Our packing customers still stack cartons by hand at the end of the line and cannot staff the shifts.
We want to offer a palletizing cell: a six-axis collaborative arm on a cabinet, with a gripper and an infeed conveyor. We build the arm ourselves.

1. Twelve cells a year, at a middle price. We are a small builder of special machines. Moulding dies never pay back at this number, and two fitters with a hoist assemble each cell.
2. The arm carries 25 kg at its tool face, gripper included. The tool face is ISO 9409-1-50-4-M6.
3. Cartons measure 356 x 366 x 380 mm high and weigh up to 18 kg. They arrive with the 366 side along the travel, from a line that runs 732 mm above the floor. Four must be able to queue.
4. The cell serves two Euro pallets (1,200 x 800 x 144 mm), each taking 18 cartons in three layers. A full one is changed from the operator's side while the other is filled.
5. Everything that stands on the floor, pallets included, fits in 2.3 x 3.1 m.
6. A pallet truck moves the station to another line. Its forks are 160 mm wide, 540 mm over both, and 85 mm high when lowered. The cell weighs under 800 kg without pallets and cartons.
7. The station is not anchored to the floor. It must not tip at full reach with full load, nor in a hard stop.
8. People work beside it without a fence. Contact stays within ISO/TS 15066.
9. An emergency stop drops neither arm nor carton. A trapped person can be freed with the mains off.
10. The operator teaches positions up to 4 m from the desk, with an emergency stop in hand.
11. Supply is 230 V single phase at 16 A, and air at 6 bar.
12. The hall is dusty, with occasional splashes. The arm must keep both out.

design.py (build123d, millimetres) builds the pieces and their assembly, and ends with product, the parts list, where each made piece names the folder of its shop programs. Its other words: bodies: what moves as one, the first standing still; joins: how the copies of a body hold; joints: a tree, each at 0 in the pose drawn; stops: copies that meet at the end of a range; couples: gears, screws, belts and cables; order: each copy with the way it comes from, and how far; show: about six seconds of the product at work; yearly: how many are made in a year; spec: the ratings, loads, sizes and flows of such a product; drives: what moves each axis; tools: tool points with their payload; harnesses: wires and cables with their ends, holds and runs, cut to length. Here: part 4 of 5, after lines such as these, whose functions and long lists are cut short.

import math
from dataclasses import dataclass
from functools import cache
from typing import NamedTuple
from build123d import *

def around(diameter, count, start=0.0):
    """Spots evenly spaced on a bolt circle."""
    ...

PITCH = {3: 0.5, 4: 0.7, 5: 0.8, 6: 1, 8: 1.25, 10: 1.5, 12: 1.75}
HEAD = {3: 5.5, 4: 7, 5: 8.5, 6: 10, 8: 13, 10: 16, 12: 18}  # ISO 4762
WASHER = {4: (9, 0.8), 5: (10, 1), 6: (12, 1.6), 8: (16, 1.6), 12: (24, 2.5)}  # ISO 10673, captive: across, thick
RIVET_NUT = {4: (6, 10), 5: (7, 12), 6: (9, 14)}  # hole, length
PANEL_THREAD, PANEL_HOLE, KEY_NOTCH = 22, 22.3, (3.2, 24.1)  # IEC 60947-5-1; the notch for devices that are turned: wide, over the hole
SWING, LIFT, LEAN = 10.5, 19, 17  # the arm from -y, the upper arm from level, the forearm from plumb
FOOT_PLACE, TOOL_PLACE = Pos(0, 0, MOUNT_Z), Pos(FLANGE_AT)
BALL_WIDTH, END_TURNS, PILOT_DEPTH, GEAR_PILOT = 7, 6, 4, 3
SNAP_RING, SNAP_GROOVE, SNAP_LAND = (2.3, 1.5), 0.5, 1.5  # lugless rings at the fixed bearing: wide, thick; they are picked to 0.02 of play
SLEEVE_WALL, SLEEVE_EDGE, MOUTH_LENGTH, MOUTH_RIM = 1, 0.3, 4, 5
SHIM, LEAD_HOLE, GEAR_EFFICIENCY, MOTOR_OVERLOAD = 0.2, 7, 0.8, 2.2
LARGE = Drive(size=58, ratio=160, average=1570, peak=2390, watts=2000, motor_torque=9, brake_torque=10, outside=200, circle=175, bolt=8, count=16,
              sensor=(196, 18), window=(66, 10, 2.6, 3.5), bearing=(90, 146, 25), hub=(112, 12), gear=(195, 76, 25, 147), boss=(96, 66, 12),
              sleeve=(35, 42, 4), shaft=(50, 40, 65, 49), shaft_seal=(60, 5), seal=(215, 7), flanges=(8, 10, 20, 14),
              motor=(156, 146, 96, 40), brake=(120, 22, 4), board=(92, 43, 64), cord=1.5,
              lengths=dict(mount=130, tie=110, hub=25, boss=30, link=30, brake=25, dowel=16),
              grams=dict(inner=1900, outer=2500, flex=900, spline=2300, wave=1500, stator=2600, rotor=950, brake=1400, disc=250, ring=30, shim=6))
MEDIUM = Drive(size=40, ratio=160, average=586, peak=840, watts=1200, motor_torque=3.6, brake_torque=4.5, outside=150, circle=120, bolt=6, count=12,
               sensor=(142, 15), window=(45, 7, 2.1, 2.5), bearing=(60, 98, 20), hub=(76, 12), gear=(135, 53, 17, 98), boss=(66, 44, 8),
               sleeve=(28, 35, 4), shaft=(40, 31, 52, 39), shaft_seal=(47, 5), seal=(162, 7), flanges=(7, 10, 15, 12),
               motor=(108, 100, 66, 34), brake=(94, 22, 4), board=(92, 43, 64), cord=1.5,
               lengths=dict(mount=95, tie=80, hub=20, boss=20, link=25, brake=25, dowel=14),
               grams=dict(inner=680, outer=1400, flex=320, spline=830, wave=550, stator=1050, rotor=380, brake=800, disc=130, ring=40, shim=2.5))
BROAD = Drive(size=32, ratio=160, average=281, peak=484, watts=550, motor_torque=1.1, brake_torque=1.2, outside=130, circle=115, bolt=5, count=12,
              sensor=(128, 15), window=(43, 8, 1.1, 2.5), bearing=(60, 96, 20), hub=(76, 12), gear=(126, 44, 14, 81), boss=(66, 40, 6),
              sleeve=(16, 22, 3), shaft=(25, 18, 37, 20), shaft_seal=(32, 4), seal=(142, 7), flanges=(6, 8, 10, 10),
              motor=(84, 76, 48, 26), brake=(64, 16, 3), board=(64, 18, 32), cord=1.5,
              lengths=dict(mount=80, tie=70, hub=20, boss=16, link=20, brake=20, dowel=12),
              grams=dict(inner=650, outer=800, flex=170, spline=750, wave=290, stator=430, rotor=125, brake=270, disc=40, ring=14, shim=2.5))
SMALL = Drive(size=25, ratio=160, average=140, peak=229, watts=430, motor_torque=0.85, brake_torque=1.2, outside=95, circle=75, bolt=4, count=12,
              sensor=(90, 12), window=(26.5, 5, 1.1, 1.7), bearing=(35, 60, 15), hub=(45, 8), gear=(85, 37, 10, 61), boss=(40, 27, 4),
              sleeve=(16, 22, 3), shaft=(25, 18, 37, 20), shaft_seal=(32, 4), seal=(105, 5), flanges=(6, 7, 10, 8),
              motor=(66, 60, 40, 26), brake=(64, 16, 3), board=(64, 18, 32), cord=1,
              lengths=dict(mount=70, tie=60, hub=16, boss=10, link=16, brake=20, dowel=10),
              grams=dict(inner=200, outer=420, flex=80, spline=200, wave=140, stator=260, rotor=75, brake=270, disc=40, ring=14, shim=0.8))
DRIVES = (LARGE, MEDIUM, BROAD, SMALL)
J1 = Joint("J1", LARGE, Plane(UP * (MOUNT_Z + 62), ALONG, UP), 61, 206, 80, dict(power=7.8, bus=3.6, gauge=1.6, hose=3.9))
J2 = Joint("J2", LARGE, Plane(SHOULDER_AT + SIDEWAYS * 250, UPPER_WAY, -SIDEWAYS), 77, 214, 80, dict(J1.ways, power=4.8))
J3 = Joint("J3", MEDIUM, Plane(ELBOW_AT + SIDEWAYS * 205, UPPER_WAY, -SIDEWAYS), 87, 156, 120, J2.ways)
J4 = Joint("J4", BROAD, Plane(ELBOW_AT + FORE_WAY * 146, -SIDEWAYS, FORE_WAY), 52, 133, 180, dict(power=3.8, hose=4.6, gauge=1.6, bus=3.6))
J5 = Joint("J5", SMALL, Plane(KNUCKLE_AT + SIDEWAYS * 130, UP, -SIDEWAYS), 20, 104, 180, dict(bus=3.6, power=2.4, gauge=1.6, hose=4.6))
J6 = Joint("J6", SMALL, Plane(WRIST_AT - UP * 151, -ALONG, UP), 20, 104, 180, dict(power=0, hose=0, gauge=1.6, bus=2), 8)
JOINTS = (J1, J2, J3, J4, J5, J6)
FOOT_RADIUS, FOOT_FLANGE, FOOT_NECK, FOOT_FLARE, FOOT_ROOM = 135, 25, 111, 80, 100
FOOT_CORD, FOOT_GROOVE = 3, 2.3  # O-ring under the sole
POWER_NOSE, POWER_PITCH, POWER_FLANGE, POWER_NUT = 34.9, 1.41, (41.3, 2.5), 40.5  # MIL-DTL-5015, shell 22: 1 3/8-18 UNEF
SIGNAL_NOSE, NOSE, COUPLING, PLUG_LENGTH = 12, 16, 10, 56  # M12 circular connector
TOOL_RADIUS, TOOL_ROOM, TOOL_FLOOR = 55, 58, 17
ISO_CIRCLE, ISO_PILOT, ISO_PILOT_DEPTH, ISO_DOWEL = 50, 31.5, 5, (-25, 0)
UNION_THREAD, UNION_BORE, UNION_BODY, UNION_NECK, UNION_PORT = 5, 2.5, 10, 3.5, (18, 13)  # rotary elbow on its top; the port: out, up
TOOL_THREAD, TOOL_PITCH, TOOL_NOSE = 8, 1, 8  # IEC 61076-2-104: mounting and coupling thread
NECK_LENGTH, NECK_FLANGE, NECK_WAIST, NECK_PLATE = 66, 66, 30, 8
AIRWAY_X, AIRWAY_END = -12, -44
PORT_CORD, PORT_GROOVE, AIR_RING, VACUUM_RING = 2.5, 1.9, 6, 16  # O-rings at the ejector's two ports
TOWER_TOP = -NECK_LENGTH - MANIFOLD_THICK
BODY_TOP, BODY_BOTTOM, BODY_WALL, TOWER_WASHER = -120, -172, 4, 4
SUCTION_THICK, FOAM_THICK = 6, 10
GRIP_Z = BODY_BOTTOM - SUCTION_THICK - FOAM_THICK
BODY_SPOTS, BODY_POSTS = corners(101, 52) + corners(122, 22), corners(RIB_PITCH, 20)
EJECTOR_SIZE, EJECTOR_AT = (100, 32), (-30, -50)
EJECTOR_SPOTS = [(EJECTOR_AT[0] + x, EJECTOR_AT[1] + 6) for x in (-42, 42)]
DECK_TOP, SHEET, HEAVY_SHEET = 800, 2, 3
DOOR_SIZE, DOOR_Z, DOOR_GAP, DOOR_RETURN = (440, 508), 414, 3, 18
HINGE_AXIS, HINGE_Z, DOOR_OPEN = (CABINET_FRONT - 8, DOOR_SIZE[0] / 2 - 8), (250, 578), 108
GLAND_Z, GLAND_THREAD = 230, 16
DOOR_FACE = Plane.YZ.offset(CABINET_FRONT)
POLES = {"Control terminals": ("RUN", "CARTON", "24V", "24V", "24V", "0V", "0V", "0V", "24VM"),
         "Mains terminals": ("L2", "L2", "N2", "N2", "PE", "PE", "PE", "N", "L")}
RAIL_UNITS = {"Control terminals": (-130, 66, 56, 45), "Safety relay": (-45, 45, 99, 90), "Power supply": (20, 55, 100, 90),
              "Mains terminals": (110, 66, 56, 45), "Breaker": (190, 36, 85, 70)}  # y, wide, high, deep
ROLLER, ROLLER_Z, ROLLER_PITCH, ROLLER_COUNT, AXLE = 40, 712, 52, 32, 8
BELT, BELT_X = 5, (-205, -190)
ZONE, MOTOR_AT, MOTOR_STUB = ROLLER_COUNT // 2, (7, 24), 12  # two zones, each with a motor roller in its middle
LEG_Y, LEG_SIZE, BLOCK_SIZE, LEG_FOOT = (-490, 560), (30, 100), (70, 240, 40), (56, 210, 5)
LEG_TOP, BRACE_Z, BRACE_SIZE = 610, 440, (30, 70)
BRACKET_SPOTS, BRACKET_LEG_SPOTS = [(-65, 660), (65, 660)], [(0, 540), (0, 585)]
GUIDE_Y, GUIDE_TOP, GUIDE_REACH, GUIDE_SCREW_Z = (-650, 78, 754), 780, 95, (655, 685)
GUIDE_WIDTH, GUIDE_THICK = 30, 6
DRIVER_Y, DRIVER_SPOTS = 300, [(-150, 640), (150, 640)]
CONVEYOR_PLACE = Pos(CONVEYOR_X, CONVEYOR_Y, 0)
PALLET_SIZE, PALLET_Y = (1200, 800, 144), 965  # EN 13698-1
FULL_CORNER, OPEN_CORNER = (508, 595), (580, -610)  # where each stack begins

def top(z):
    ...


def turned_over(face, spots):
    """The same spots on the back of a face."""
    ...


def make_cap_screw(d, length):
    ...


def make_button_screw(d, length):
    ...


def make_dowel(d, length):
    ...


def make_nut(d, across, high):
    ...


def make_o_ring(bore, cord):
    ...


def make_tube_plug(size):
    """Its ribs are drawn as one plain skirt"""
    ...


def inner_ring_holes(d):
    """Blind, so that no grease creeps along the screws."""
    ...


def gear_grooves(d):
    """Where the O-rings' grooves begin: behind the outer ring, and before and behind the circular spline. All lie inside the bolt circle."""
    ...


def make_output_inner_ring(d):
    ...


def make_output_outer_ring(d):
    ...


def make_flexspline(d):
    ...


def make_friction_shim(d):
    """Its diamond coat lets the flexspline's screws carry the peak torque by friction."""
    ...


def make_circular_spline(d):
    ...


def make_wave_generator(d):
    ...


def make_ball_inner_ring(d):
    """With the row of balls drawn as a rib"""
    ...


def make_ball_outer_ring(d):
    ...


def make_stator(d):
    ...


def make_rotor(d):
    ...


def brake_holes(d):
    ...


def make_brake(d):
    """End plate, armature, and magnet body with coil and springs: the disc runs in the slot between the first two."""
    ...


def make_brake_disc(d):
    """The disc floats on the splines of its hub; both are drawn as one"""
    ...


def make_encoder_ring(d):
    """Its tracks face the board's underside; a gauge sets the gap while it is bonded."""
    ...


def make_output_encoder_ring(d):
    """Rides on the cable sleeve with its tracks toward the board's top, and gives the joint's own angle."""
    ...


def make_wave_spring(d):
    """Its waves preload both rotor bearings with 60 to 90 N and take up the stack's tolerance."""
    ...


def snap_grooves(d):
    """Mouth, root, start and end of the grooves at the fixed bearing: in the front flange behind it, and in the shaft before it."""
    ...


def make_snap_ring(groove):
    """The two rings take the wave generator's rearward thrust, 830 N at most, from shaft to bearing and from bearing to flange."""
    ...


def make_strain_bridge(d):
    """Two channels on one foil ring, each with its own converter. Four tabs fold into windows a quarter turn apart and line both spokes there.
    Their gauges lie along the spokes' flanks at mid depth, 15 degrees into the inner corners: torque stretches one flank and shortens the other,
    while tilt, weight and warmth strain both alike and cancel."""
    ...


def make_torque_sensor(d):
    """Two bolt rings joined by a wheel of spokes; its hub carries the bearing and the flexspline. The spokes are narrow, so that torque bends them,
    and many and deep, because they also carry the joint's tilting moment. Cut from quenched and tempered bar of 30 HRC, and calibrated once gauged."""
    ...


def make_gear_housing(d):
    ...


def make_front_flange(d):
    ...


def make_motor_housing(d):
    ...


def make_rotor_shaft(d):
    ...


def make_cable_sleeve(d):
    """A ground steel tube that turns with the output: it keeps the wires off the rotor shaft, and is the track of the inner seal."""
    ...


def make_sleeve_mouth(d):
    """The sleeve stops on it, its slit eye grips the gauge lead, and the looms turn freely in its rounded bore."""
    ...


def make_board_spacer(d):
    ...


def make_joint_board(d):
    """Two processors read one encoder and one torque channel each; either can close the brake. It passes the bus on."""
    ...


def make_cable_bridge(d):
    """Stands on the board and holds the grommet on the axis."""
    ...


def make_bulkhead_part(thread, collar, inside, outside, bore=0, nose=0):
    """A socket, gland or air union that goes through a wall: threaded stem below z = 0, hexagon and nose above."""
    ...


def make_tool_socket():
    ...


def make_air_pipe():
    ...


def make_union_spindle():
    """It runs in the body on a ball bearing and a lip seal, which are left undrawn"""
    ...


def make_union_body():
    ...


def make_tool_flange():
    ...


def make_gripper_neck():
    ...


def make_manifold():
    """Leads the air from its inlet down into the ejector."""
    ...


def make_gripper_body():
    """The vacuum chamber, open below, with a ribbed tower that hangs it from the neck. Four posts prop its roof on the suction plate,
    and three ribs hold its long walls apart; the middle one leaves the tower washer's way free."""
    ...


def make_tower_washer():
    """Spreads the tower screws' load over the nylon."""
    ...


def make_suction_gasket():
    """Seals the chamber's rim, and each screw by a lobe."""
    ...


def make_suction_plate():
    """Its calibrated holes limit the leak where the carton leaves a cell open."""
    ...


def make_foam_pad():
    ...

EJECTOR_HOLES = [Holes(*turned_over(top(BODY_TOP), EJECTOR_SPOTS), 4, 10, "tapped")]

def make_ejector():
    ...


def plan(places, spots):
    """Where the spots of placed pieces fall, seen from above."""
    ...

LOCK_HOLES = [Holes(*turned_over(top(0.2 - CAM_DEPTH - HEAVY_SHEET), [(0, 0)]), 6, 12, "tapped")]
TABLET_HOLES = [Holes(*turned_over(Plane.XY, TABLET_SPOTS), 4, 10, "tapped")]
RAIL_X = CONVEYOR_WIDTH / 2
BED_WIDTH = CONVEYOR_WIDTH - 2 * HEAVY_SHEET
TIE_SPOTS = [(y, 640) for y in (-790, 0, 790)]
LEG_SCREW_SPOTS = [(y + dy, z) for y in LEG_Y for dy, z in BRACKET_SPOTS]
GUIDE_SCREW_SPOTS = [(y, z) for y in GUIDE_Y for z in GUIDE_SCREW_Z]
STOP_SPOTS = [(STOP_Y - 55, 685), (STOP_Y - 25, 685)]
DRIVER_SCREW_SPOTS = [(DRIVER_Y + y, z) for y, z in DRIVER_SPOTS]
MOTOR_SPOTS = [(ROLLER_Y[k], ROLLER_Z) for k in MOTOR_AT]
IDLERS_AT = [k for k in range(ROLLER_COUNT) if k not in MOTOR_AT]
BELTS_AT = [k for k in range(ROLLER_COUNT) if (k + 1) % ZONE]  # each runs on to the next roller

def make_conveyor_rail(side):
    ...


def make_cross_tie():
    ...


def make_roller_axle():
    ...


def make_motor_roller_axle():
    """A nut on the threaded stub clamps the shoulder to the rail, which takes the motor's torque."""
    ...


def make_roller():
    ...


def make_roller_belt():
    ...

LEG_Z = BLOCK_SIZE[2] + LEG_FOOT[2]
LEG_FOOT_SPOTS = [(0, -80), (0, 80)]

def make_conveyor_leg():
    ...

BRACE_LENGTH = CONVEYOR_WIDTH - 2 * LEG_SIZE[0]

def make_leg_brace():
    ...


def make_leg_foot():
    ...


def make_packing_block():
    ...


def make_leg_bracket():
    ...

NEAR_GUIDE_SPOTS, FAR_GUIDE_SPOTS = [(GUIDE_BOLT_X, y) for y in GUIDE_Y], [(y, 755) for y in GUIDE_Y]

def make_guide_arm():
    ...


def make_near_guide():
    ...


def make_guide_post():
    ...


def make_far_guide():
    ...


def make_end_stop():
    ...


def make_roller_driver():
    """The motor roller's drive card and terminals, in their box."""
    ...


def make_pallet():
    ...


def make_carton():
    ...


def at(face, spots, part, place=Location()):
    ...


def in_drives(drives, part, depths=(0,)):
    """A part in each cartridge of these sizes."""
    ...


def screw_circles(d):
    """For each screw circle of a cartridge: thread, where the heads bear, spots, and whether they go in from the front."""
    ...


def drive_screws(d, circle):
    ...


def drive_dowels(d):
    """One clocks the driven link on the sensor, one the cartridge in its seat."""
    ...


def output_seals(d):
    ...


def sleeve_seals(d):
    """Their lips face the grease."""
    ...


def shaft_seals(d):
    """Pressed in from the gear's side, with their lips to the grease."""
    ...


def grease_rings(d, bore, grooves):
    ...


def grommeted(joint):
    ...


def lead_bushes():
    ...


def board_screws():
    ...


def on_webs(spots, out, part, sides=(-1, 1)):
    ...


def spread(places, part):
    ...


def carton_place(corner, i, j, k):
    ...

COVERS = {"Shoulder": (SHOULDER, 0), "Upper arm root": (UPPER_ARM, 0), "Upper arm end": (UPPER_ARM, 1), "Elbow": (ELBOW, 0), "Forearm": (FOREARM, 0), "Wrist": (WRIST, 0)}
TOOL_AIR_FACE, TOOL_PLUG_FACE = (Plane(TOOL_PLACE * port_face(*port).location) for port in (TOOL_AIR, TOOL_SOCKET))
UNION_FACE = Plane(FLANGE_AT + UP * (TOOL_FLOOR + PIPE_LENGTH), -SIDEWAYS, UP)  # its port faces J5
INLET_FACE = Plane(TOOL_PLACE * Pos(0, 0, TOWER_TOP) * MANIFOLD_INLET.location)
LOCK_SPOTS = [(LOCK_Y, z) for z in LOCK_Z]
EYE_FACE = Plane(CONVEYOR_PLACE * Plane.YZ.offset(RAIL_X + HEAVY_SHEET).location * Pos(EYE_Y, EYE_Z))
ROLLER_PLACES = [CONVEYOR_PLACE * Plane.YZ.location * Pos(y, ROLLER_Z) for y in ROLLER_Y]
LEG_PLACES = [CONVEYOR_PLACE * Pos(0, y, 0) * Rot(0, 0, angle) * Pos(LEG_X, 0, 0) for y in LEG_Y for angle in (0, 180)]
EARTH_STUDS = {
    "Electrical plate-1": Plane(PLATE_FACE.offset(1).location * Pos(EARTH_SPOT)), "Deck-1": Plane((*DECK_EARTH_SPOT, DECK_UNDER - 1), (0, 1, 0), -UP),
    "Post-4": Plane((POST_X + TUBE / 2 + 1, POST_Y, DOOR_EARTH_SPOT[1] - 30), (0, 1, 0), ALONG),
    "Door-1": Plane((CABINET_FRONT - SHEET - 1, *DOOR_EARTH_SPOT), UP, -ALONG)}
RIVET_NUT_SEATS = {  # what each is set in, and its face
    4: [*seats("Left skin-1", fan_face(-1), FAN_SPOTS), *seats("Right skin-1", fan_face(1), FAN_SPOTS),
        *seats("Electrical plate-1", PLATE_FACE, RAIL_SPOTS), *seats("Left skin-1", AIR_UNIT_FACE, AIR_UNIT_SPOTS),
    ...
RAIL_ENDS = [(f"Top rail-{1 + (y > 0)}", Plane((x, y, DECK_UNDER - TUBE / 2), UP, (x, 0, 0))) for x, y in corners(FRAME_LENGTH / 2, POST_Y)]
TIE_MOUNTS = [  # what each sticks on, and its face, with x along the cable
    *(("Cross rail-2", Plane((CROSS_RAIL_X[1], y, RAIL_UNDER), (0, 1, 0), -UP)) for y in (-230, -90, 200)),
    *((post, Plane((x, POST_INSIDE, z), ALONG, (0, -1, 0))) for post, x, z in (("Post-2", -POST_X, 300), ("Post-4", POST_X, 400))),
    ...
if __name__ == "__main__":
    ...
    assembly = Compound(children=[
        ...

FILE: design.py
        *in_drives([LARGE], make_output_encoder_ring(LARGE)),  # Output encoder ring 58
        *in_drives([LARGE], make_wave_spring(LARGE)),  # Wave spring 58
        *sleeve_seals(LARGE),  # Sleeve seal 58
        *drive_screws(LARGE, "mount"),  # Mounting screw 58
        *drive_screws(LARGE, "tie"),  # Tie screw 58
        *drive_screws(LARGE, "hub"),  # Hub screw 58
        *drive_screws(LARGE, "boss"),  # Flexspline screw 58
        *drive_screws(LARGE, "link"),  # Link screw 58
        *drive_screws(LARGE, "brake"),  # Brake screw 58
        *drive_dowels(LARGE),  # Drive dowel 58
        *output_seals(LARGE),  # Output seal 58
        *in_drives([MEDIUM], make_output_inner_ring(MEDIUM)),  # Output inner ring 40
        *in_drives([MEDIUM], make_output_outer_ring(MEDIUM)),  # Output outer ring 40
        *in_drives([MEDIUM], make_torque_sensor(MEDIUM)),  # Torque sensor 40
        *in_drives([MEDIUM], make_strain_bridge(MEDIUM)),  # Strain bridge 40
        *in_drives([MEDIUM], make_gear_housing(MEDIUM)),  # Gear housing 40
        *in_drives([MEDIUM], make_flexspline(MEDIUM)),  # Flexspline 40
        *in_drives([MEDIUM], make_friction_shim(MEDIUM)),  # Friction shim 40
        *in_drives([MEDIUM], make_circular_spline(MEDIUM)),  # Circular spline 40
        *in_drives([MEDIUM], make_wave_generator(MEDIUM)),  # Wave generator 40
        *in_drives([MEDIUM], make_front_flange(MEDIUM)),  # Front flange 40
        *shaft_seals(MEDIUM),  # Shaft seal 40
        *grease_rings(MEDIUM, MEDIUM.pilot, gear_grooves(MEDIUM)),  # Gear O-ring 40
        *grease_rings(MEDIUM, MEDIUM.bearing[0], [MEDIUM.z_bearing]),  # Hub O-ring 40
        *in_drives([MEDIUM], make_snap_ring(snap_grooves(MEDIUM)[0])),  # Bore snap ring 40
        *in_drives([MEDIUM], make_snap_ring(snap_grooves(MEDIUM)[1])),  # Shaft snap ring 40
        *in_drives([MEDIUM], make_ball_inner_ring(MEDIUM), [MEDIUM.z_front_ball, MEDIUM.z_rear_ball]),  # Ball inner ring 40
        *in_drives([MEDIUM], make_ball_outer_ring(MEDIUM), [MEDIUM.z_front_ball, MEDIUM.z_rear_ball]),  # Ball outer ring 40
        *in_drives([MEDIUM], make_rotor_shaft(MEDIUM)),  # Rotor shaft 40
        *in_drives([MEDIUM], make_rotor(MEDIUM)),  # Rotor 40
        *in_drives([MEDIUM], make_stator(MEDIUM)),  # Stator 40
        *in_drives([MEDIUM], make_motor_housing(MEDIUM)),  # Motor housing 40
        *in_drives([MEDIUM], make_brake(MEDIUM)),  # Brake 40
        *in_drives([MEDIUM], make_brake_disc(MEDIUM)),  # Brake disc 40
        *in_drives([MEDIUM], make_encoder_ring(MEDIUM)),  # Encoder ring 40
        *in_drives([MEDIUM], make_cable_sleeve(MEDIUM)),  # Cable sleeve 40
        *in_drives([MEDIUM], make_cable_bridge(MEDIUM), [MEDIUM.z_bridge]),  # Cable bridge 40
        *in_drives([MEDIUM], make_sleeve_mouth(MEDIUM), [MEDIUM.z_mouth - MOUTH_LENGTH]),  # Sleeve mouth 40
        *in_drives([MEDIUM], make_output_encoder_ring(MEDIUM)),  # Output encoder ring 40
        *in_drives([MEDIUM], make_wave_spring(MEDIUM)),  # Wave spring 40
        *sleeve_seals(MEDIUM),  # Sleeve seal 40
        *drive_screws(MEDIUM, "mount"),  # Mounting screw 40
        *drive_screws(MEDIUM, "tie"),  # Tie screw 40
        *drive_screws(MEDIUM, "hub"),  # Hub screw 40
        *drive_screws(MEDIUM, "boss"),  # Flexspline screw 40
        *drive_screws(MEDIUM, "link"),  # Link screw 40
        *drive_screws(MEDIUM, "brake"),  # Brake screw 40
        *drive_dowels(MEDIUM),  # Drive dowel 40
        *output_seals(MEDIUM),  # Output seal 40
        *in_drives([BROAD], make_output_inner_ring(BROAD)),  # Output inner ring 32
        *in_drives([BROAD], make_output_outer_ring(BROAD)),  # Output outer ring 32
        *in_drives([BROAD], make_torque_sensor(BROAD)),  # Torque sensor 32
        *in_drives([BROAD], make_strain_bridge(BROAD)),  # Strain bridge 32
        *in_drives([BROAD], make_gear_housing(BROAD)),  # Gear housing 32
        *in_drives([BROAD], make_flexspline(BROAD)),  # Flexspline 32
        *in_drives([BROAD], make_friction_shim(BROAD)),  # Friction shim 32
        *in_drives([BROAD], make_circular_spline(BROAD)),  # Circular spline 32
        *in_drives([BROAD], make_wave_generator(BROAD)),  # Wave generator 32
        *in_drives([BROAD], make_front_flange(BROAD)),  # Front flange 32
        *shaft_seals(BROAD),  # Shaft seal 32
        *grease_rings(BROAD, BROAD.pilot, gear_grooves(BROAD)),  # Gear O-ring 32
        *grease_rings(BROAD, BROAD.bearing[0], [BROAD.z_bearing]),  # Hub O-ring 32
        *in_drives([BROAD], make_snap_ring(snap_grooves(BROAD)[0])),  # Bore snap ring 32
        *in_drives([BROAD], make_snap_ring(snap_grooves(BROAD)[1])),  # Shaft snap ring 32
        *in_drives([BROAD], make_ball_inner_ring(BROAD), [BROAD.z_front_ball, BROAD.z_rear_ball]),  # Ball inner ring 32
        *in_drives([BROAD], make_ball_outer_ring(BROAD), [BROAD.z_front_ball, BROAD.z_rear_ball]),  # Ball outer ring 32
        *in_drives([BROAD], make_rotor_shaft(BROAD)),  # Rotor shaft 32
        *in_drives([BROAD], make_rotor(BROAD)),  # Rotor 32
        *in_drives([BROAD], make_stator(BROAD)),  # Stator 32
        *in_drives([BROAD], make_motor_housing(BROAD)),  # Motor housing 32
        *in_drives([BROAD], make_brake(BROAD)),  # Brake 32
        *in_drives([BROAD], make_brake_disc(BROAD)),  # Brake disc 32
        *in_drives([BROAD], make_encoder_ring(BROAD)),  # Encoder ring 32
        *in_drives([BROAD], make_cable_sleeve(BROAD)),  # Cable sleeve 32
        *in_drives([BROAD], make_cable_bridge(BROAD), [BROAD.z_bridge]),  # Cable bridge 32
        *in_drives([BROAD], make_sleeve_mouth(BROAD), [BROAD.z_mouth - MOUTH_LENGTH]),  # Sleeve mouth 32
        *in_drives([BROAD], make_output_encoder_ring(BROAD)),  # Output encoder ring 32
        *in_drives([BROAD], make_wave_spring(BROAD)),  # Wave spring 32
        *sleeve_seals(BROAD),  # Sleeve seal 32
        *drive_screws(BROAD, "mount"),  # Mounting screw 32
        *drive_screws(BROAD, "tie"),  # Tie screw 32
        *drive_screws(BROAD, "hub"),  # Hub screw 32
        *drive_screws(BROAD, "boss"),  # Flexspline screw 32
        *drive_screws(BROAD, "link"),  # Link screw 32
        *drive_screws(BROAD, "brake"),  # Brake screw 32
        *drive_dowels(BROAD),  # Drive dowel 32
        *output_seals(BROAD),  # Output seal 32
        *in_drives([SMALL], make_output_inner_ring(SMALL)),  # Output inner ring 25
        *in_drives([SMALL], make_output_outer_ring(SMALL)),  # Output outer ring 25
        *in_drives([SMALL], make_torque_sensor(SMALL)),  # Torque sensor 25
        *in_drives([SMALL], make_strain_bridge(SMALL)),  # Strain bridge 25
        *in_drives([SMALL], make_gear_housing(SMALL)),  # Gear housing 25
        *in_drives([SMALL], make_flexspline(SMALL)),  # Flexspline 25
        *in_drives([SMALL], make_friction_shim(SMALL)),  # Friction shim 25
        *in_drives([SMALL], make_circular_spline(SMALL)),  # Circular spline 25
        *in_drives([SMALL], make_wave_generator(SMALL)),  # Wave generator 25
        *in_drives([SMALL], make_front_flange(SMALL)),  # Front flange 25
        *shaft_seals(SMALL),  # Shaft seal 25
        *grease_rings(SMALL, SMALL.pilot, gear_grooves(SMALL)),  # Gear O-ring 25

        *grease_rings(SMALL, SMALL.bearing[0], [SMALL.z_bearing]),  # Hub O-ring 25
        *in_drives([SMALL], make_snap_ring(snap_grooves(SMALL)[0])),  # Bore snap ring 25
        *in_drives([SMALL], make_snap_ring(snap_grooves(SMALL)[1])),  # Shaft snap ring 25
        *in_drives([SMALL], make_ball_inner_ring(SMALL), [SMALL.z_front_ball, SMALL.z_rear_ball]),  # Ball inner ring 25
        *in_drives([SMALL], make_ball_outer_ring(SMALL), [SMALL.z_front_ball, SMALL.z_rear_ball]),  # Ball outer ring 25
        *in_drives([SMALL], make_rotor_shaft(SMALL)),  # Rotor shaft 25
        *in_drives([SMALL], make_rotor(SMALL)),  # Rotor 25
        *in_drives([SMALL], make_stator(SMALL)),  # Stator 25
        *in_drives([SMALL], make_motor_housing(SMALL)),  # Motor housing 25
        *in_drives([SMALL], make_brake(SMALL)),  # Brake 25
        *in_drives([SMALL], make_brake_disc(SMALL)),  # Brake disc 25
        *in_drives([SMALL], make_encoder_ring(SMALL)),  # Encoder ring 25
        *in_drives([SMALL], make_cable_sleeve(SMALL)),  # Cable sleeve 25
        *in_drives([SMALL], make_cable_bridge(SMALL), [SMALL.z_bridge]),  # Cable bridge 25
        *in_drives([SMALL], make_sleeve_mouth(SMALL), [SMALL.z_mouth - MOUTH_LENGTH]),  # Sleeve mouth 25
        *in_drives([SMALL], make_output_encoder_ring(SMALL)),  # Output encoder ring 25
        *in_drives([SMALL], make_wave_spring(SMALL)),  # Wave spring 25
        *sleeve_seals(SMALL),  # Sleeve seal 25
        *drive_screws(SMALL, "mount"),  # Mounting screw 25
        *drive_screws(SMALL, "tie"),  # Tie screw 25
        *drive_screws(SMALL, "hub"),  # Hub screw 25
        *drive_screws(SMALL, "boss"),  # Flexspline screw 25
        *drive_screws(SMALL, "link"),  # Link screw 25
        *drive_screws(SMALL, "brake"),  # Brake screw 25
        *drive_dowels(SMALL),  # Drive dowel 25
        *output_seals(SMALL),  # Output seal 25
        *spread([joint.face.offset(joint.drive.z_spacer).location for joint in JOINTS[:3]], make_board_spacer(LARGE)),  # Arm board spacer
        *spread([joint.face.offset(joint.drive.z_board).location for joint in JOINTS[:3]], make_joint_board(LARGE)),  # Arm board
        *spread([joint.face.offset(joint.drive.z_spacer).location for joint in JOINTS[3:]], make_board_spacer(SMALL)),  # Wrist board spacer
        *spread([joint.face.offset(joint.drive.z_board).location for joint in JOINTS[3:]], make_joint_board(SMALL)),  # Wrist board
        grommeted(J1),  # J1 grommet-1
        grommeted(J2),  # J2 grommet-1
        grommeted(J3),  # J3 grommet-1
        grommeted(J4),  # J4 grommet-1
        grommeted(J5),  # J5 grommet-1
        grommeted(J6),  # J6 grommet-1
        *board_screws(),  # Board screw
        *lead_bushes(),  # Lead bush
        TOOL_PLACE * make_tool_flange(),  # Tool flange-1
        TOOL_PLACE * Pos(0, 0, TOOL_FLOOR) * make_air_pipe(),  # Air pipe-1
        UNION_FACE.location * make_union_spindle(),  # Rotary union spindle-1
        UNION_FACE.location * make_union_body(),  # Rotary union body-1
        *spread([TOOL_AIR_FACE.location, INLET_FACE.location], make_bulkhead_part(8, 12, 6, NOSE, 4)),  # Air fitting
        TOOL_PLUG_FACE.location * make_tool_socket(),  # Tool socket-1
        TOOL_PLACE * make_gripper_neck(),  # Gripper neck-1
        TOOL_PLACE * Pos(*ISO_DOWEL, -6) * make_dowel(6, 12),  # Tool dowel-1
        *at(*turned_over(top(-NECK_PLATE), around(ISO_CIRCLE, 4, 45)), make_cap_screw(6, 16), TOOL_PLACE),  # Neck screw
        TOOL_PLACE * Pos(0, 0, TOWER_TOP) * make_manifold(),  # Manifold-1
        TOOL_PLACE * make_gripper_body(),  # Gripper body-1
        TOOL_PLACE * Pos(0, 0, BODY_TOP - BODY_WALL - TOWER_WASHER) * make_tower_washer(),  # Tower washer-1
        *at(*turned_over(top(BODY_TOP - BODY_WALL - TOWER_WASHER), around(ISO_CIRCLE, 4)), make_cap_screw(6, 70), TOOL_PLACE),  # Tower screw
        TOOL_PLACE * make_ejector(),  # Ejector-1
        TOOL_PLACE * Pos(AIRWAY_X, AIRWAY_END, TOWER_TOP + PORT_GROOVE / 2) * make_o_ring(AIR_RING, PORT_CORD),  # Air O-ring-1
        TOOL_PLACE * Pos(*EJECTOR_AT, BODY_TOP - PORT_GROOVE / 2) * make_o_ring(VACUUM_RING, PORT_CORD),  # Vacuum O-ring-1
        TOOL_PLACE * Pos(0, 0, BODY_BOTTOM) * make_suction_gasket(),  # Suction gasket-1
        *at(*turned_over(top(BODY_TOP - BODY_WALL), EJECTOR_SPOTS), make_button_screw(4, 10), TOOL_PLACE),  # Ejector screw
        TOOL_PLACE * Pos(0, 0, BODY_BOTTOM - SUCTION_THICK) * make_suction_plate(),  # Suction plate-1
        *at(top(BODY_TOP - 2.5), BODY_SPOTS, make_cap_screw(4, 55), TOOL_PLACE),  # Suction plate screw
        TOOL_PLACE * Pos(0, 0, GRIP_Z) * make_foam_pad(),  # Foam pad-1
        CONVEYOR_PLACE * make_conveyor_rail(-1),  # Far rail-1
        CONVEYOR_PLACE * make_conveyor_rail(1),  # Near rail-1
        *at(Plane.YZ.offset(-BED_WIDTH / 2), TIE_SPOTS, make_cross_tie(), CONVEYOR_PLACE),  # Cross tie
        *spread([ROLLER_PLACES[k] for k in IDLERS_AT], make_roller_axle()),  # Roller axle
        *spread([ROLLER_PLACES[k] for k in IDLERS_AT], make_roller()),  # Roller
        *spread([ROLLER_PLACES[k] for k in MOTOR_AT], make_motor_roller_axle()),  # Motor roller axle
        *spread([ROLLER_PLACES[k] for k in MOTOR_AT], make_roller()),  # Motor roller
        *on_webs(MOTOR_SPOTS, 0, make_nut(MOTOR_STUB, 18, 6), [1]),  # Axle nut
        *spread([ROLLER_PLACES[k] * Pos(ROLLER_PITCH / 2, 0, BELT_X[k % 2]) for k in BELTS_AT], make_roller_belt()),  # Roller belt
        *spread(LEG_PLACES, make_packing_block()),  # Packing block
        *spread([place * Pos(0, 0, BLOCK_SIZE[2]) for place in LEG_PLACES], make_leg_foot()),  # Leg foot
        *spread([place * Pos(0, 0, LEG_Z) for place in LEG_PLACES], make_conveyor_leg()),  # Conveyor leg
        *spread([place * Pos(0, 0, LEG_TOP) for place in LEG_PLACES], make_tube_plug(LEG_SIZE)),  # Leg plug
        *at(Plane.YZ.offset(-BRACE_LENGTH / 2), [(y, BRACE_Z) for y in LEG_Y], make_leg_brace(), CONVEYOR_PLACE),  # Leg brace
        *spread([place * Plane.YZ.offset(LEG_SIZE[0] / 2).location for place in LEG_PLACES], make_leg_bracket()),  # Leg bracket
        *at(top(LEG_Z), plan(LEG_PLACES, LEG_FOOT_SPOTS), make_button_screw(6, 30)),  # Block screw
        *at(Plane.XY, [(0, y) for y in GUIDE_Y], make_guide_arm(), CONVEYOR_PLACE),  # Guide arm
        CONVEYOR_PLACE * make_near_guide(),  # Near guide-1
        *at(Plane.YZ.offset(-RAIL_X - GUIDE_THICK), [(y, 0) for y in GUIDE_Y], make_guide_post(), CONVEYOR_PLACE),  # Guide post
        CONVEYOR_PLACE * Plane.YZ.offset(-RAIL_X).location * make_far_guide(),  # Far guide-1
        CONVEYOR_PLACE * make_end_stop(),  # End stop-1
        CONVEYOR_PLACE * Pos(0, DRIVER_Y, 0) * Plane.YZ.offset(RAIL_X).location * make_roller_driver(),  # Roller driver-1
        EYE_FACE.location * make_bulkhead_part(GLAND_THREAD, 20, 10, 40),  # Carton sensor-1
        *on_webs(TIE_SPOTS, 0, make_button_screw(6, 12)),  # Cross tie screw
        *on_webs(STOP_SPOTS, HEAVY_SHEET, make_button_screw(6, 16)),  # Rail screw
        *on_webs(DRIVER_SCREW_SPOTS, HEAVY_SHEET, make_button_screw(6, 16), [1]),  # Rail screw
        *on_webs(LEG_SCREW_SPOTS + [(y + dy, z) for y in LEG_Y for dy, z in BRACKET_LEG_SPOTS], HEAVY_SHEET, make_button_screw(6, 16)),  # Rail screw
        *on_webs(GUIDE_SCREW_SPOTS, GUIDE_THICK, make_button_screw(6, 20)),  # Guide screw
        *at(top(GUIDE_TOP + GUIDE_THICK), NEAR_GUIDE_SPOTS, make_button_screw(6, 20), CONVEYOR_PLACE),  # Guide screw
        *on_webs(FAR_GUIDE_SPOTS, GUIDE_THICK, make_button_screw(6, 12), [-1]),  # Far guide screw
        *at(Plane.XY, [(0, -PALLET_Y), (0, PALLET_Y)], make_pallet()),  # Pallet
        *spread([carton_place(FULL_CORNER, i, j, k) for k in range(3) for i in range(3) for j in range(2)]
                + [carton_place(OPEN_CORNER, i, j, 0) for i, j in ((0, 0), (0, 1), (1, 1))], make_carton()),  # Carton
    ])


# ================================================================ Parts list
WHITE, GREEN, RED, BLACK = "#ecebe8 paint", "#8cc41e paint", "#c4261a paint", "#1f2426 paint"
DECK_GREY, BASE_GREY, FOOT_GREY, BLACK_PLASTIC = "#69717f paint", "#74767a paint", "#262e33 paint", "#1e2226 plastic"
STEEL, THIN_STEEL, ALLOY, CAST, TOUGH = "mild steel S235", "steel DC01", "aluminium 6061-T6", "aluminium A356", "alloy steel 42CrMo4"


def made(material, finish, *names):
    return {name: {"folder": name.lower().replace(" ", "_"), "material": material, "finish": finish} for name in names}


def bought(what, finish, grams, material="steel", **more):
    return {"bought": what, "finish": finish, "material": material, "grams": grams, **more}


def tapped(groups):
    return [{"male": False, "d": holes.d, "pitch": PITCH[holes.d], "from": holes.face.from_local_coords((x, y, 0)),
             "to": holes.face.from_local_coords((x, y, -holes.depth))}
            for holes in groups for x, y in holes.spots]


def stem(d, pitch, length, male=True, start=0):
    return [{"male": male, "d": d, "pitch": pitch, "from": [0, 0, start], "to": [0, 0, start - length]}]


def washer_screw(d, length):
    grams = round(0.0062 * (d * d * length + 0.85 * HEAD[d] ** 2 * d + (WASHER[d][0] ** 2 - d * d) * WASHER[d][1]), 1)
    return bought(f"socket screw with captive washer ISO 10644 M{d}x{length}", "blackened steel", grams, threads=stem(d, PITCH[d], length - WASHER[d][1]))


def grommet_piece(joint):
    holes = " + ".join(f"{bore:g}" for bore in (joint.core, *joint.ways.values()) if bore)
    return bought(f"slit multi-hole grommet {joint.drive.sleeve[0]} mm, holes {holes}", "black rubber", round(joint.drive.sleeve[0] ** 2 / 200), "rubber NBR")


def drive_pieces(d):
    grams, journal = d.grams, d.shaft[0]
    output = f"crossed roller bearing {d.bearing[0]}x{d.outside}x{d.bearing[2]}, sealed, with mounting holes"
    gear = f"strain wave reducer, cup set size {d.size}, {d.ratio}:1, {d.average} Nm average, {d.peak} Nm peak"
    motor, brake = f"frameless servo motor {d.motor[1]} mm, 200 V {d.watts} W, {d.motor_torque} Nm", f"spring-applied brake {d.brake_torque} Nm, 24 V"
    ball = f"ball bearing 68{journal // 5:02d}-2RS {journal}x{d.shaft[2]}x{BALL_WIDTH}"
    nonius = f"two-track nonius magnetic encoder ring {d.encoder} mm on a steel carrier, {d.board[2]} and {d.board[2] - 1} pole pairs"
    pieces = {
        "Output inner ring": bought(output, "steel", grams["inner"], threads=tapped(inner_ring_holes(d))),
        "Output outer ring": bought(output, "steel", grams["outer"]),
        "Flexspline": bought(gear, "steel", grams["flex"]), "Circular spline": bought(gear, "blackened steel", grams["spline"]),
        "Wave generator": bought(gear, "steel", grams["wave"]),
        "Friction shim": bought(f"diamond-coated friction shim {d.bearing[0]}x{SHIM}", "nickel", grams["shim"]),
        "Ball inner ring": bought(ball, "steel", 0.4 * journal), "Ball outer ring": bought(ball, "steel", 0.6 * journal),
        "Stator": bought(motor, "copper", grams["stator"]), "Rotor": bought(motor, "nickel", grams["rotor"]),
        "Brake": bought(brake, "zinc steel", grams["brake"], threads=tapped(brake_holes(d))), "Brake disc": bought(brake, "blackened steel", grams["disc"]),
        "Encoder ring": bought(f"{nonius}, bore {d.shaft[3]}", "blackened steel", grams["ring"]),
        "Output encoder ring": bought(f"{nonius}, bore {d.sleeve[0]}", "blackened steel", round(0.016 * (d.encoder ** 2 - d.sleeve[0] ** 2))),
        "Gear O-ring": {"bought": f"ORING {d.pilot + 1:g}x{d.cord}"}, "Hub O-ring": {"bought": f"ORING {d.bearing[0] + 1}x{d.cord}"},
        **{f"{seat} snap ring": bought(f"lugless circlip for a {size} mm {seat.lower()}, {SNAP_RING[1]} thick", "blackened steel", round(0.08 * size, 1),
                                       "spring steel", flexible=True) for seat, size in (("Bore", d.shaft[2]), ("Shaft", journal))},
        "Strain bridge": bought("two strain gauge full bridges on a foil ring, each with a self-testing converter, SENT output, 3.3 V", "#c8822a plastic", 1,
                                "polyimide"),
        "Wave spring": bought(f"bearing preload wave spring washer {d.shaft[2]} mm", "blackened steel", round(d.shaft[2] / 60, 1), "spring steel", flexible=True),
        "Sleeve seal": bought("radial shaft seal {}x{}x{}".format(*d.sleeve), "black rubber", 2, "rubber FKM"),
        "Shaft seal": bought(f"radial shaft seal {journal}x{d.shaft_seal[0]}x{d.shaft_seal[1]}", "black rubber", 4, "rubber FKM"),
        "Output seal": bought(f"radial shaft seal {d.outside}x{d.seal[0]}x{d.seal[1]}", "black rubber", d.outside / 8, "rubber NBR"),
        "Drive dowel": {"bought": f"ISO2338 {d.bolt}x{d.lengths['dowel']}"}}
    for name, circle in SCREW_CIRCLES.items():
        pieces[name] = {"bought": f"ISO4762 M{screw_circles(d)[circle][0]}x{d.lengths[circle]}", "finish": "blackened steel"}
    pieces["Link screw"] = washer_screw(d.bolt, d.lengths["link"])
    return {**{f"{name} {d.size}": piece for name, piece in pieces.items()},
            **made(TOUGH, "steel", f"Torque sensor {d.size}", f"Rotor shaft {d.size}", f"Gear housing {d.size}", f"Cable sleeve {d.size}"),
            **made(ALLOY, "aluminium", f"Front flange {d.size}", f"Motor housing {d.size}"),
            **made("PA12", "#d9d9d2 plastic", f"Sleeve mouth {d.size}", f"Cable bridge {d.size}")}


SCREW_CIRCLES = {"Mounting screw": "mount", "Tie screw": "tie", "Hub screw": "hub", "Flexspline screw": "boss", "Link screw": "link", "Brake screw": "brake"}
HINGE, LOCK, ISOLATOR = "concealed weld-on hinge 60 mm", "quarter-turn lock 22 mm with detent", "lockable isolator switch, 2 poles, 230 V 25 A"
POWER_CONNECTOR = "MIL-DTL-5015 22-14, 19 crimp contacts, 500 V AC 700 V DC, 13 A without end, 22 A peak"
LAMP, TABLET = "amber LED signal lamp 24 V 1 W", "tablet teach pendant 10 inch with emergency stop and three-position enabling switch, 24 V"
UNION = "rotary push-in elbow on a ball bearing for air hose 4 mm, M5, 10 bar, 500 rpm"
IDLER, MOTOR_ROLLER = "conveyor roller 40 mm on ball bearings, two grooves, sprung axle", "motor roller 40 mm with gearbox, 24 V 35 W"
PIECES = {
    **made(STEEL, BASE_GREY, "Base plate", "Runner", "Base end", "Pallet locator", "Pedestal sole", "Pedestal column", "Gusset", "Pedestal head"),
    **made(STEEL, RED, "Riser bottom", "Riser tube", "Riser top", "Sill", "Post", "Top rail", "Cross rail", "Strike bar"),
    **made(THIN_STEEL, RED, "Left skin", "Right skin", "Side panel", "Door"), **made(THIN_STEEL, DECK_GREY, "Deck"),
    **made(STEEL, "zinc steel", "Lock cam", "Guide arm", "Guide post", "Cross tie", "Tower washer"),
    **made("galvanised steel DX51D", "zinc steel", "Electrical plate"),
    **made(STEEL, BLACK, "Far rail", "Near rail", "Leg foot", "Conveyor leg", "Leg brace", "Leg bracket", "Near guide", "Far guide", "End stop"),
    **made("pine", "pine", "Packing block"), **made("PA12", BLACK_PLASTIC, "Cradle", "Gripper body"), **made("PA12", RED, "Tablet holder"),
    **made("ductile iron", FOOT_GREY, "Foot"), **made(CAST, WHITE, "Shoulder", "Upper arm", "Elbow", "Forearm", "Wrist"),
    **made("PA12", WHITE, *(f"{name} cover" for name in COVERS)), **made("rubber NBR", "black rubber", "Cable entry", "Box gasket"),
    **made("foam", "black rubber", "Foam pad", "Suction gasket", *(f"{name} gasket" for name in COVERS)),
    **made("PA12", GREEN, "Shoulder ring", "Elbow ring", "Wrist ring"), **made("PA12", "#d9d9d2 plastic", "Arm board spacer", "Wrist board spacer"),
    **made("FR4", "#1c6b3a plastic", "Arm board", "Wrist board"), **made(ALLOY, FOOT_GREY, "Connector box", "Tool flange"),
    **made(ALLOY, "aluminium", "Gripper neck", "Manifold"), **made(ALLOY, BLACK, "Suction plate"), **made("stainless steel 304", "steel", "Air pipe"),
    **{name: piece for d in DRIVES for name, piece in drive_pieces(d).items()}, **{f"{joint.name} grommet": grommet_piece(joint) for joint in JOINTS},
    "Pedestal screw": washer_screw(12, 35), "Foot screw": {"bought": "ISO4762 M12x45", "finish": "blackened steel"},
    **{name: {"bought": what} for name, what in {
        "Base screw": "ISO4762 M8x20", "Panel screw": "ISO7380 M5x16", "Cam screw": "ISO7380 M6x10", "Reel screw": "ISO7380 M5x12", "Reel nut": "ISO4032 M5",
        "Tablet screw": "ISO7380 M4x12", "Cradle screw": "ISO7380 M5x16", "Cradle nut": "ISO4032 M5", "Fitting screw": "ISO7380 M4x12",
        "Controller screw": "ISO4762 M6x12", "Socket screw": "ISO4762 M3x8", "Foot dowel": "ISO2338 10x24", "Box screw": "ISO4762 M4x45",
        "Cover screw": "ISO4762 M4x12", "Board screw": "ISO4762 M3x30", "Tool dowel": "ISO2338 6x12", "Neck screw": "ISO4762 M6x16",
        "Tower screw": "ISO4762 M6x70", "Ejector screw": "ISO7380 M4x10", "Suction plate screw": "ISO4762 M4x55",
        "Cross tie screw": "ISO7380 M6x12", "Earth screw": "ISO7380 M4x8", "Earth nut": "ISO4032 M4", "Rail screw": "ISO7380 M6x16",
        "Fan screw": "ISO7380 M4x16", "Guide screw": "ISO7380 M6x20", "Far guide screw": "ISO7380 M6x12", "Axle nut": f"ISO4035 M{MOTOR_STUB}x1",
        "Foot O-ring": f"ORING {2 * FOOT_ROOM}x{FOOT_CORD}", "Air O-ring": f"ORING {AIR_RING}x{PORT_CORD}",
        "Vacuum O-ring": f"ORING {VACUUM_RING}x{PORT_CORD}"}.items()},
    **{f"Rivet nut M{d}": bought(f"knurled blind rivet nut M{d}, flush head", "zinc steel", grams,
                                 threads=stem(d, PITCH[d], d + 2, False, d + 2 - RIVET_NUT[d][1])) for d, grams in ((4, 1.1), (5, 1.6), (6, 3.6))},
    "Rail plug": bought("ribbed tube plug 40x40", BLACK_PLASTIC, 9, "HDPE"), "Leg plug": bought("ribbed tube plug 100x30", BLACK_PLASTIC, 16, "HDPE"),
    "Toothed washer": bought("toothed lock washer DIN 6798 A 4.3", "zinc steel", 0.15),
    "Lead bush": bought(f"cable bush for a {LEAD_HOLE} mm hole", "black rubber", 0.1, "silicone"),
    "Earth stud": bought("flanged weld stud M4x10", "copper", 2, STEEL, threads=stem(4, PITCH[4], -10)),
    "Block screw": bought("pan head wood screw 6x30", "zinc steel", 6, threads=stem(6, -2.6, 30)),
    "Panel nut": bought("panel nut M22x1", "zinc steel", 9, threads=stem(PANEL_THREAD, 1, -5, False)),
    "Gland nut": bought("lock nut M16x1.5", "nickel", 5, "brass", threads=stem(GLAND_THREAD, 1.5, -4, False)),
    "Door handle": bought("recessed pull handle, self-adhesive", BLACK_PLASTIC, 15, "ABS"),
    "Hinge frame leaf": bought(HINGE, RED, 90, STEEL), "Hinge door leaf": bought(HINGE, RED, 37, STEEL),
    "Lock housing": bought(LOCK, "chrome", 37, "zinc", threads=stem(PANEL_THREAD, 1, 13)),
    "Lock spindle": bought(LOCK, "chrome", 16, "zinc", threads=tapped(LOCK_HOLES)),
    **{name: bought(f"push button 22 mm, {colour}, 24 V", f"{shade} plastic", 45, "PA6", threads=stem(PANEL_THREAD, 1, 16))
       for name, colour, shade in (("Reset button", "blue", "#2566b8"), ("Start button", "green", "#1f5a52"), ("Stop button", "red", "#b03232"))},
    "Pallet button": bought("mushroom push button 22 mm, black, 24 V", BLACK_PLASTIC, 70, "PA6", threads=stem(PANEL_THREAD, 1, 16)),
    "Emergency stop": bought("emergency stop button 22 mm, two break contacts, 24 V", "#e0401c plastic", 90, "PA6", threads=stem(PANEL_THREAD, 1, 16)),
    "Stop collar": bought("guard collar for an emergency stop", "#f0cc14 plastic", 25, "PA6"),
    "Isolator": bought(ISOLATOR, "#c0302a plastic", 50, "PA6", threads=stem(PANEL_THREAD, 1, 26)),
    "Isolator plate": bought(ISOLATOR, "#f0cc14 plastic", 22, "PA6"),
    "Isolator block": bought(ISOLATOR, "grey plastic", 120, "PA6-GF30 V0", threads=stem(PANEL_THREAD, 1, 20, False)),
    "Lamp base": bought(LAMP, BLACK_PLASTIC, 45, "PC", threads=stem(PANEL_THREAD, 1, 16)), "Lamp dome": bought(LAMP, "#ffe070 plastic", 20, "PC"),
    "Tablet": bought(TABLET, "#2c303c plastic", 1200, "PC-ABS", threads=tapped(TABLET_HOLES)), "Screen": bought(TABLET, "#9db9f2 plastic", 80, "glass"),
    "Pendant stop": bought(TABLET, "#e0401c plastic", 12, "PA6"), "Enabling switch": bought(TABLET, "#f0cc14 plastic", 10, "PA6"),
    "Pendant reel": bought("spring cable reel with latch for a teach pendant, with 5 m of lead", "grey plastic", 2300, "ABS"),
    "Fan": bought("filter fan 150 mm, 24 V 5 W", "light grey plastic", 450, "ABS"),
    "Outlet filter": bought("outlet filter 150 mm", "light grey plastic", 150, "ABS"),
    "Cable gland": bought("cable gland M16x1.5", BLACK_PLASTIC, 8, "PA6", threads=stem(GLAND_THREAD, 1.5, 9)),
    "Pendant bush": bought("threaded cable bush M16x1.5", BLACK_PLASTIC, 3, "PA6", threads=stem(GLAND_THREAD, 1.5, 9)),
    # The union on the connector box has a plug-in reducer for the arm's 4 mm hose
    "Air union": bought("push-in bulkhead union M16 for air hose", "nickel", 25, "brass", threads=stem(GLAND_THREAD, 1.5, 12)),
    "Air fitting": bought("push-in fitting 6 mm, M8", "nickel", 9, "brass", threads=stem(8, PITCH[8], 6)),
    "Rotary union spindle": bought(UNION, "nickel", 3, "brass", threads=stem(UNION_THREAD, PITCH[UNION_THREAD], 4)),
    "Rotary union body": bought(UNION, "nickel", 11, "brass"),
    "Power socket": bought(f"flange socket {POWER_CONNECTOR}", "nickel", 60, "aluminium", threads=stem(POWER_NOSE, POWER_PITCH, COUPLING + 2, start=NOSE)),
    "Signal socket": bought("M12 panel socket, 5 pins and screen", "nickel", 20, "brass",
                            threads=stem(GLAND_THREAD, 1.5, 9) + stem(SIGNAL_NOSE, 1, COUPLING + 2, start=NOSE)),
    "Tool socket": bought("M8x1 panel socket, 4 pins, with leads", "nickel", 6, "brass",
                          threads=stem(TOOL_THREAD, TOOL_PITCH, 6) + stem(TOOL_THREAD, TOOL_PITCH, 5, False, TOOL_NOSE)),
    "Power plug": bought(f"plug {POWER_CONNECTOR}", BLACK_PLASTIC, 120, "aluminium", threads=stem(POWER_NOSE, POWER_PITCH, -COUPLING, False)),
    "Signal plug": bought("M12 plug, 5 pins and screen", BLACK_PLASTIC, 25, "zinc", threads=stem(SIGNAL_NOSE, 1, -COUPLING, False)),
    "Controller": bought("robot controller with six servo amplifiers and two-channel safety monitor, 230 V 3000 W", "#3a3d40 paint", 20000),
    "Brake release unit": bought("robot brake release unit with its own fused NiMH battery and charger, key switch, axis selector and hold-to-run button, "
                                 "RS-485, 24 V 3 A", "#e8c820 paint", 800, "aluminium"),
    "Scanner socket": bought("M12 panel socket, 8 pins, with lead and sealing cap", "nickel", 25, "brass", threads=stem(GLAND_THREAD, 1.5, 9)),
    "Tie mount": bought("self-adhesive cable tie mount 20x20", BLACK_PLASTIC, 1, "ABS"), "DIN rail": bought("DIN rail 35x7.5, 440 long", "zinc steel", 155),
    **{name: bought(f"{len(poles)} feed-through rail terminal blocks 4 mm2 with bridges and end plates, clip-on", "grey plastic", 90, "PA6 V0")
       for name, poles in POLES.items()},
    "Safety relay": bought("safety relay, two channels, three instant and three delayed contacts, 24 V 6 A, clip-on", "#e8c820 plastic", 330, "PC V0"),
    "Power supply": bought("power supply 230 V to 24 V 5 A, clip-on", "aluminium", 600, "aluminium"),
    "Breaker": bought("circuit breaker C16, 2 poles, 230 V, clip-on", "light grey plastic", 220, "PA6 V0"),
    "Air unit": bought("air filter regulator with shut-off valve and pressure switch, 10 bar", "light grey plastic", 420, "aluminium"),
    "Ejector": bought("vacuum ejector -85 kPa, 70 l/min at 4 bar, with latching supply valve, release valve, silencer and vacuum switch, RS-485, 24 V 2 W",
                      "#4c7a22 plastic", 240, "PA6", threads=tapped(EJECTOR_HOLES)),
    "Roller axle": bought(IDLER, "zinc steel", 190), "Roller": bought(IDLER, "zinc steel", 580),
    "Motor roller axle": bought(MOTOR_ROLLER, "zinc steel", 200, threads=stem(MOTOR_STUB, 1, -MOTOR_STUB, start=BED_WIDTH / 2)),
    "Motor roller": bought(MOTOR_ROLLER, "zinc steel", 1400),
    "Roller belt": bought(f"endless PU drive belt {BELT} mm, stretched 10%", "black rubber", 5, "TPU"),
    "Roller driver": bought("motor roller drive card for two zones, separate logic and motor supplies, 24 V 3.5 A, in its terminal box", BLACK, 900),
    "Carton sensor": bought("photoelectric proximity sensor M16, 24 V", BLACK_PLASTIC, 30, "PBT", threads=stem(GLAND_THREAD, 1.5, 10)),
    "Pallet": bought("Euro pallet 1200x800", "pine", 22000, "pine", prop=True), "Carton": bought("corrugated carton", "#b38d5d paint", 5000, "card", prop=True)}


# ================================================================ Bodies, joins and joints
def copies(name, count, after=0):
    return [f"{name}-{after + k + 1}" for k in range(count)]


def first(*names):
    return [f"{name}-1" for name in names]


def of(joint, *names):
    """The copies of these pieces in one joint's cartridge."""
    d, found = joint.drive, []
    for name in names:
        if name in ("board", "board spacer"):
            found += copies(f"{'Arm' if joint in JOINTS[:3] else 'Wrist'} {name}", 1, JOINTS.index(joint) % 3)
        elif name == "grommet":
            found += first(f"{joint.name} grommet")
        elif name in ONE_SIZE:
            found += copies(name, ONE_SIZE[name], ONE_SIZE[name] * JOINTS.index(joint))
        else:
            count = len(screw_circles(d)[SCREW_CIRCLES[name]][2]) if name in SCREW_CIRCLES else SEVERAL.get(name, 1)
            found += copies(f"{name} {d.size}", count, count * [other for other in JOINTS if other.drive is d].index(joint))
    return found


def cover_screws(name):
    counts = [len(link.openings[k].spots) for link, k in COVERS.values()]
    index = list(COVERS).index(name)
    return copies("Cover screw", counts[index], sum(counts[:index]))


def closed(*names):
    return [copy for name in names for copy in first(f"{name} cover", f"{name} gasket") + cover_screws(name)]


SEVERAL, ONE_SIZE = {"Ball inner ring": 2, "Ball outer ring": 2, "Drive dowel": 2, "Gear O-ring": 3}, {"Board screw": 4, "Lead bush": 1}

def fixed_half(joint):
    return (of(joint, "Output outer ring", "Gear housing", "Circular spline", "Front flange", "Shaft seal", "Ball outer ring", "Stator", "Motor housing",
               "Lead bush", "Brake", "board spacer", "board", "Cable bridge", "Board screw", "Mounting screw", "Tie screw", "Brake screw",
               "Wave spring", "Gear O-ring", "Bore snap ring", "grommet") + of(joint, "Drive dowel")[1:])


def output_half(joint):
    return (of(joint, "Output inner ring", "Torque sensor", "Strain bridge", "Friction shim", "Flexspline", "Cable sleeve", "Hub screw",
               "Flexspline screw", "Link screw", "Output seal", "Sleeve mouth", "Output encoder ring", "Hub O-ring") + of(joint, "Drive dowel")[:1])


def drive_joins(joint, driven):
    def pair(a, b, how):
        return [[copy, of(joint, b)[0], how] for copy in of(joint, a)]

    return [*pair("Stator", "Motor housing", "glue"), *pair("Rotor", "Rotor shaft", "glue"), *pair("Strain bridge", "Torque sensor", "glue"),
            *pair("Cable sleeve", "Torque sensor", "glue"), *pair("Encoder ring", "Rotor shaft", "glue"),
            *pair("Sleeve mouth", "Torque sensor", "glue"), *pair("Output encoder ring", "Cable sleeve", "glue"), *pair("grommet", "Cable bridge", "press"),
            *pair("Shaft seal", "Front flange", "press"), *pair("Lead bush", "Motor housing", "press"), [*of(joint, "Output seal"), driven, "press"],
            *(join for name in ("Wave generator", "Ball inner ring", "Brake disc", "Sleeve seal") for join in pair(name, "Rotor shaft", "press")),
            *([copy, seat, "press"] for copy, seat in zip(of(joint, "Drive dowel"), of(joint, "Torque sensor", "Motor housing"))),
            pair("Ball outer ring", "Front flange", "press")[0]]  # the rear one floats


def earth_point(host):
    return [f"{name}-{list(EARTH_STUDS).index(host) + 1}" for name in ("Earth stud", "Toothed washer", "Earth nut")]


def welds(pieces, others):
    return [[a, b, "weld"] for a in pieces for b in others]


def hinge(name, on, moves, face, **more):
    return {"name": name, "type": "hinge", "on": on, "moves": moves, "at": face.origin, "axis": face.z_dir, **more}


def belt_to(k):
    """A roller follows its neighbour on the side of its zone's motor."""
    near = k + (1 if k < MOTOR_AT[k // ZONE] else -1)
    return {"follows": f"roller {k + 1}", "drive": f"roller {near + 1}", "between": [ROLLERS[k], ROLLERS[near]],
            "belt": f"Roller belt-{BELTS_AT.index(min(k, near)) + 1}"}


CHAIN = ("station", "shoulder", "upper arm", "elbow", "forearm", "wrist", "tool")
HOUSED_IN = ("shoulder", "shoulder", "elbow", "forearm", "forearm", "wrist")
DRIVEN = first("Foot", "Upper arm", "Upper arm", "Elbow", "Wrist", "Tool flange")
# Half of each axis' travel, and where it stands from the middle of that travel.
HALF_RANGE, STANDS_AT = (180, 180, 270, 190, 180, 225), (90 + SWING, 90 - LIFT, LIFT - LEAN, 0, LEAN, -SWING)
ROLLERS, AXLES = ([f"Motor {name.lower()}-{MOTOR_AT.index(k) + 1}" if k in MOTOR_AT else f"{name}-{IDLERS_AT.index(k) + 1}" for k in range(ROLLER_COUNT)]
                  for name in ("Roller", "Roller axle"))
RIVET_NUTS = [(f"Rivet nut M{d}-{k + 1}", host, face) for d, listed in RIVET_NUT_SEATS.items() for k, (host, face) in enumerate(listed)]
POSTS, LEGS = copies("Post", 4), copies("Conveyor leg", 4)
BODIES = {
    "station": first("Base plate"),
    "shoulder": first("Shoulder", "Shoulder ring") + closed("Shoulder") + fixed_half(J1) + fixed_half(J2),
    "upper arm": ["Upper arm-1", "Toothed washer-6", "Earth screw-2"] + closed("Upper arm root", "Upper arm end") + output_half(J2) + output_half(J3),
    "elbow": first("Elbow", "Elbow ring") + closed("Elbow") + fixed_half(J3) + output_half(J4),
    "forearm": first("Forearm") + closed("Forearm") + fixed_half(J4) + fixed_half(J5),
    "wrist": first("Wrist", "Wrist ring", "Rotary union body") + closed("Wrist") + output_half(J5) + fixed_half(J6),
    "tool": (first("Tool flange", "Air pipe", "Rotary union spindle", "Tool socket", "Tool dowel", "Gripper neck", "Manifold", "Gripper body",
                   "Tower washer", "Ejector", "Air O-ring", "Vacuum O-ring", "Suction gasket", "Suction plate", "Foam pad")
             + output_half(J6) + copies("Air fitting", 2) + copies("Neck screw", 4) + copies("Tower screw", 4) + copies("Ejector screw", 2)
             + copies("Suction plate screw", len(BODY_SPOTS)) + ["Carton-21"]),  # only the vacuum holds this carton
    **{f"{joint.name} rotor": of(joint, "Rotor shaft", "Rotor", "Wave generator", "Ball inner ring", "Brake disc", "Encoder ring", "Sleeve seal",
                                 "Shaft snap ring") for joint in JOINTS},
    "door": first("Door", "Door handle") + copies("Hinge door leaf", 2) + copies("Lock housing", 2) + copies("Panel nut", 2) + earth_point("Door-1"),
    **{f"lock {k}": [f"{name}-{k}" for name in ("Lock spindle", "Lock cam", "Cam screw")] for k in (1, 2)},
    **{f"roller {k + 1}": [roller] for k, roller in enumerate(ROLLERS)}}
# Studs are stud welded; all other welds are MIG, stitched on the skins. The arm's screws are of class 12.9. Those of arm, gripper, riser, pedestal,
# locks and conveyor are set in thread locker, and those that pierce tool flange or vacuum chamber in sealant; neither is drawn
# Water that enters a seam reaches the cartridge behind its output seal. So outer ring, gear housing, front flange, motor housing and the seat
# in the casting go together with anaerobic flange sealant, in a closed bead outside the bolt holes
# Link screws are drawn to 550 MPa (20 kN for M8, where J2's peak torque needs 12): 150 MPa under their washers, on castings aged to T6.
JOINS = [
    *welds(copies("Runner", 3) + copies("Base end", 2), first("Base plate")), *welds(copies("Runner", 3), copies("Base end", 2)),
    *welds(copies("Gusset", 4), first("Pedestal sole", "Pedestal column")), *welds(first("Pedestal sole", "Pedestal head"), first("Pedestal column")),
    *welds(first("Riser bottom", "Riser top"), first("Riser tube")), *welds(copies("Cross rail", 2), copies("Top rail", 2)),
    *welds(POSTS[::2], first("Sill", "Top rail", "Left skin")), *welds(POSTS[1::2], ["Sill-2", "Top rail-2", "Right skin-1"]),
    *welds(first("Right skin", "Strike bar"), first("Left skin")), *([earth_point(host)[0], host, "weld"] for host in EARTH_STUDS),
    *([nut, host, "crimp"] for nut, host, _ in RIVET_NUTS),
    *([plug, host, "press"] for plug, host in zip(copies("Rail plug", 4) + copies("Leg plug", 4), [host for host, _ in RAIL_ENDS] + LEGS)),
    *welds(copies("Hinge frame leaf", 2), first("Right skin")), *welds(copies("Hinge door leaf", 2), first("Door")),
    *(join for k, leg in enumerate(LEGS) for join in welds([leg], [f"Leg foot-{k + 1}", f"Leg brace-{k // 2 + 1}"])),
    *([f"{name} ring-1", f"{name}-1", "glue"] for name in ("Shoulder", "Elbow", "Wrist")),
    ["Foam pad-1", "Suction plate-1", "glue"], ["Cable entry-1", "Deck-1", "glue"], ["Door handle-1", "Door-1", "glue"],
    ["Air pipe-1", "Tool flange-1", "glue"], ["Tablet holder-1", "Cradle-1", "rests"],
    *([unit, "DIN rail-1", "clamp"] for unit in first(*RAIL_UNITS)),  # a sprung foot grips the rail, and also snaps on from the front
    *([f"Tie mount-{k + 1}", host, "glue"] for k, (host, _) in enumerate(TIE_MOUNTS)),
    *([dowel, "Riser top-1", "press"] for dowel in copies("Foot dowel", 2)), ["Tool dowel-1", "Tool flange-1", "press"],
    *([carton, under, "rests"] for carton, under in zip(copies("Carton", 20), ["Pallet-2"] * 6 + copies("Carton", 12) + ["Pallet-1"] * 2)),
    *(join for joint, driven in zip(JOINTS, DRIVEN) for join in drive_joins(joint, driven))]
HINGES = [  # The arm has its whole travel; the controller's safe zones keep it off cabinet, conveyor and stacks.
    *(hinge(joint.name, CHAIN[k], CHAIN[k + 1], joint.face, range=[-HALF_RANGE[k] - STANDS_AT[k], HALF_RANGE[k] - STANDS_AT[k]])
      for k, joint in enumerate(JOINTS)),
    *(hinge(f"{joint.name} rotor", body, f"{joint.name} rotor", joint.face.offset(joint.drive.z_stator)) for joint, body in zip(JOINTS, HOUSED_IN)),
    hinge("door", "station", "door", Plane((*HINGE_AXIS, DOOR_Z)), range=[0, DOOR_OPEN], after={"lock 1": -90, "lock 2": 90}),
    *(hinge(f"lock {k}", "door", f"lock {k}", Plane(DOOR_FACE.location * Pos(spot)), range=travel, holds_by=[f"Lock spindle-{k}", f"Lock housing-{k}"])
      for k, spot, travel in zip((1, 2), LOCK_SPOTS, ([-90, 0], [0, 90]))),
    *(hinge(f"roller {k + 1}", "station", f"roller {k + 1}", Plane(place)) for k, place in enumerate(ROLLER_PLACES))]
COUPLES = [
    *({"follows": f"{joint.name} rotor", "drive": joint.name, "ratio": joint.drive.ratio * (-1 if HOUSED_IN[k] == CHAIN[k] else 1),
       "between": of(joint, "Wave generator", "Flexspline"), "unit": True} for k, joint in enumerate(JOINTS)),
    *(belt_to(k) for k in sorted(IDLERS_AT, key=lambda k: abs(k - MOTOR_AT[k // ZONE])))]


# ================================================================ Order of assembly
ACROSS = Vector(0, 1, 0)


def put(names, way=None, travel=60):
    return {"put": names, **({"from": way, "travel": travel} if way else {})}


def each(names, way, travel=60):
    return [put([name], way, travel) for name in names]


def aside(name, steps, way=None, travel=60):
    """Builds a group on the bench, then puts it in."""
    return [{"group": name, "steps": steps}, put([f"@{name}"], way, travel)]


def nut_steps(*hosts):
    """Sets the rivet nuts of these copies, face by face."""
    nuts = [(nut, tuple(round(part) for part in face.z_dir)) for nut, host, face in RIVET_NUTS if host in hosts]
    return [put([nut for nut, way in nuts if way == side], side, 20) for side in dict.fromkeys(way for _, way in nuts)]


def earth_steps(host):
    return each(earth_point(host), EARTH_STUDS[host].z_dir, 20)


def grommet_step(joint):
    """The grommet is closed round the harness once that has been passed through the sleeve: for J4 on the bench, for the others through a cover."""
    return put(of(joint, "grommet"), joint.face.z_dir, 12)


def tie_mount_steps(*hosts):
    return [put([f"Tie mount-{k + 1}"], face.z_dir, 12) for k, (host, face) in enumerate(TIE_MOUNTS) if host in hosts]
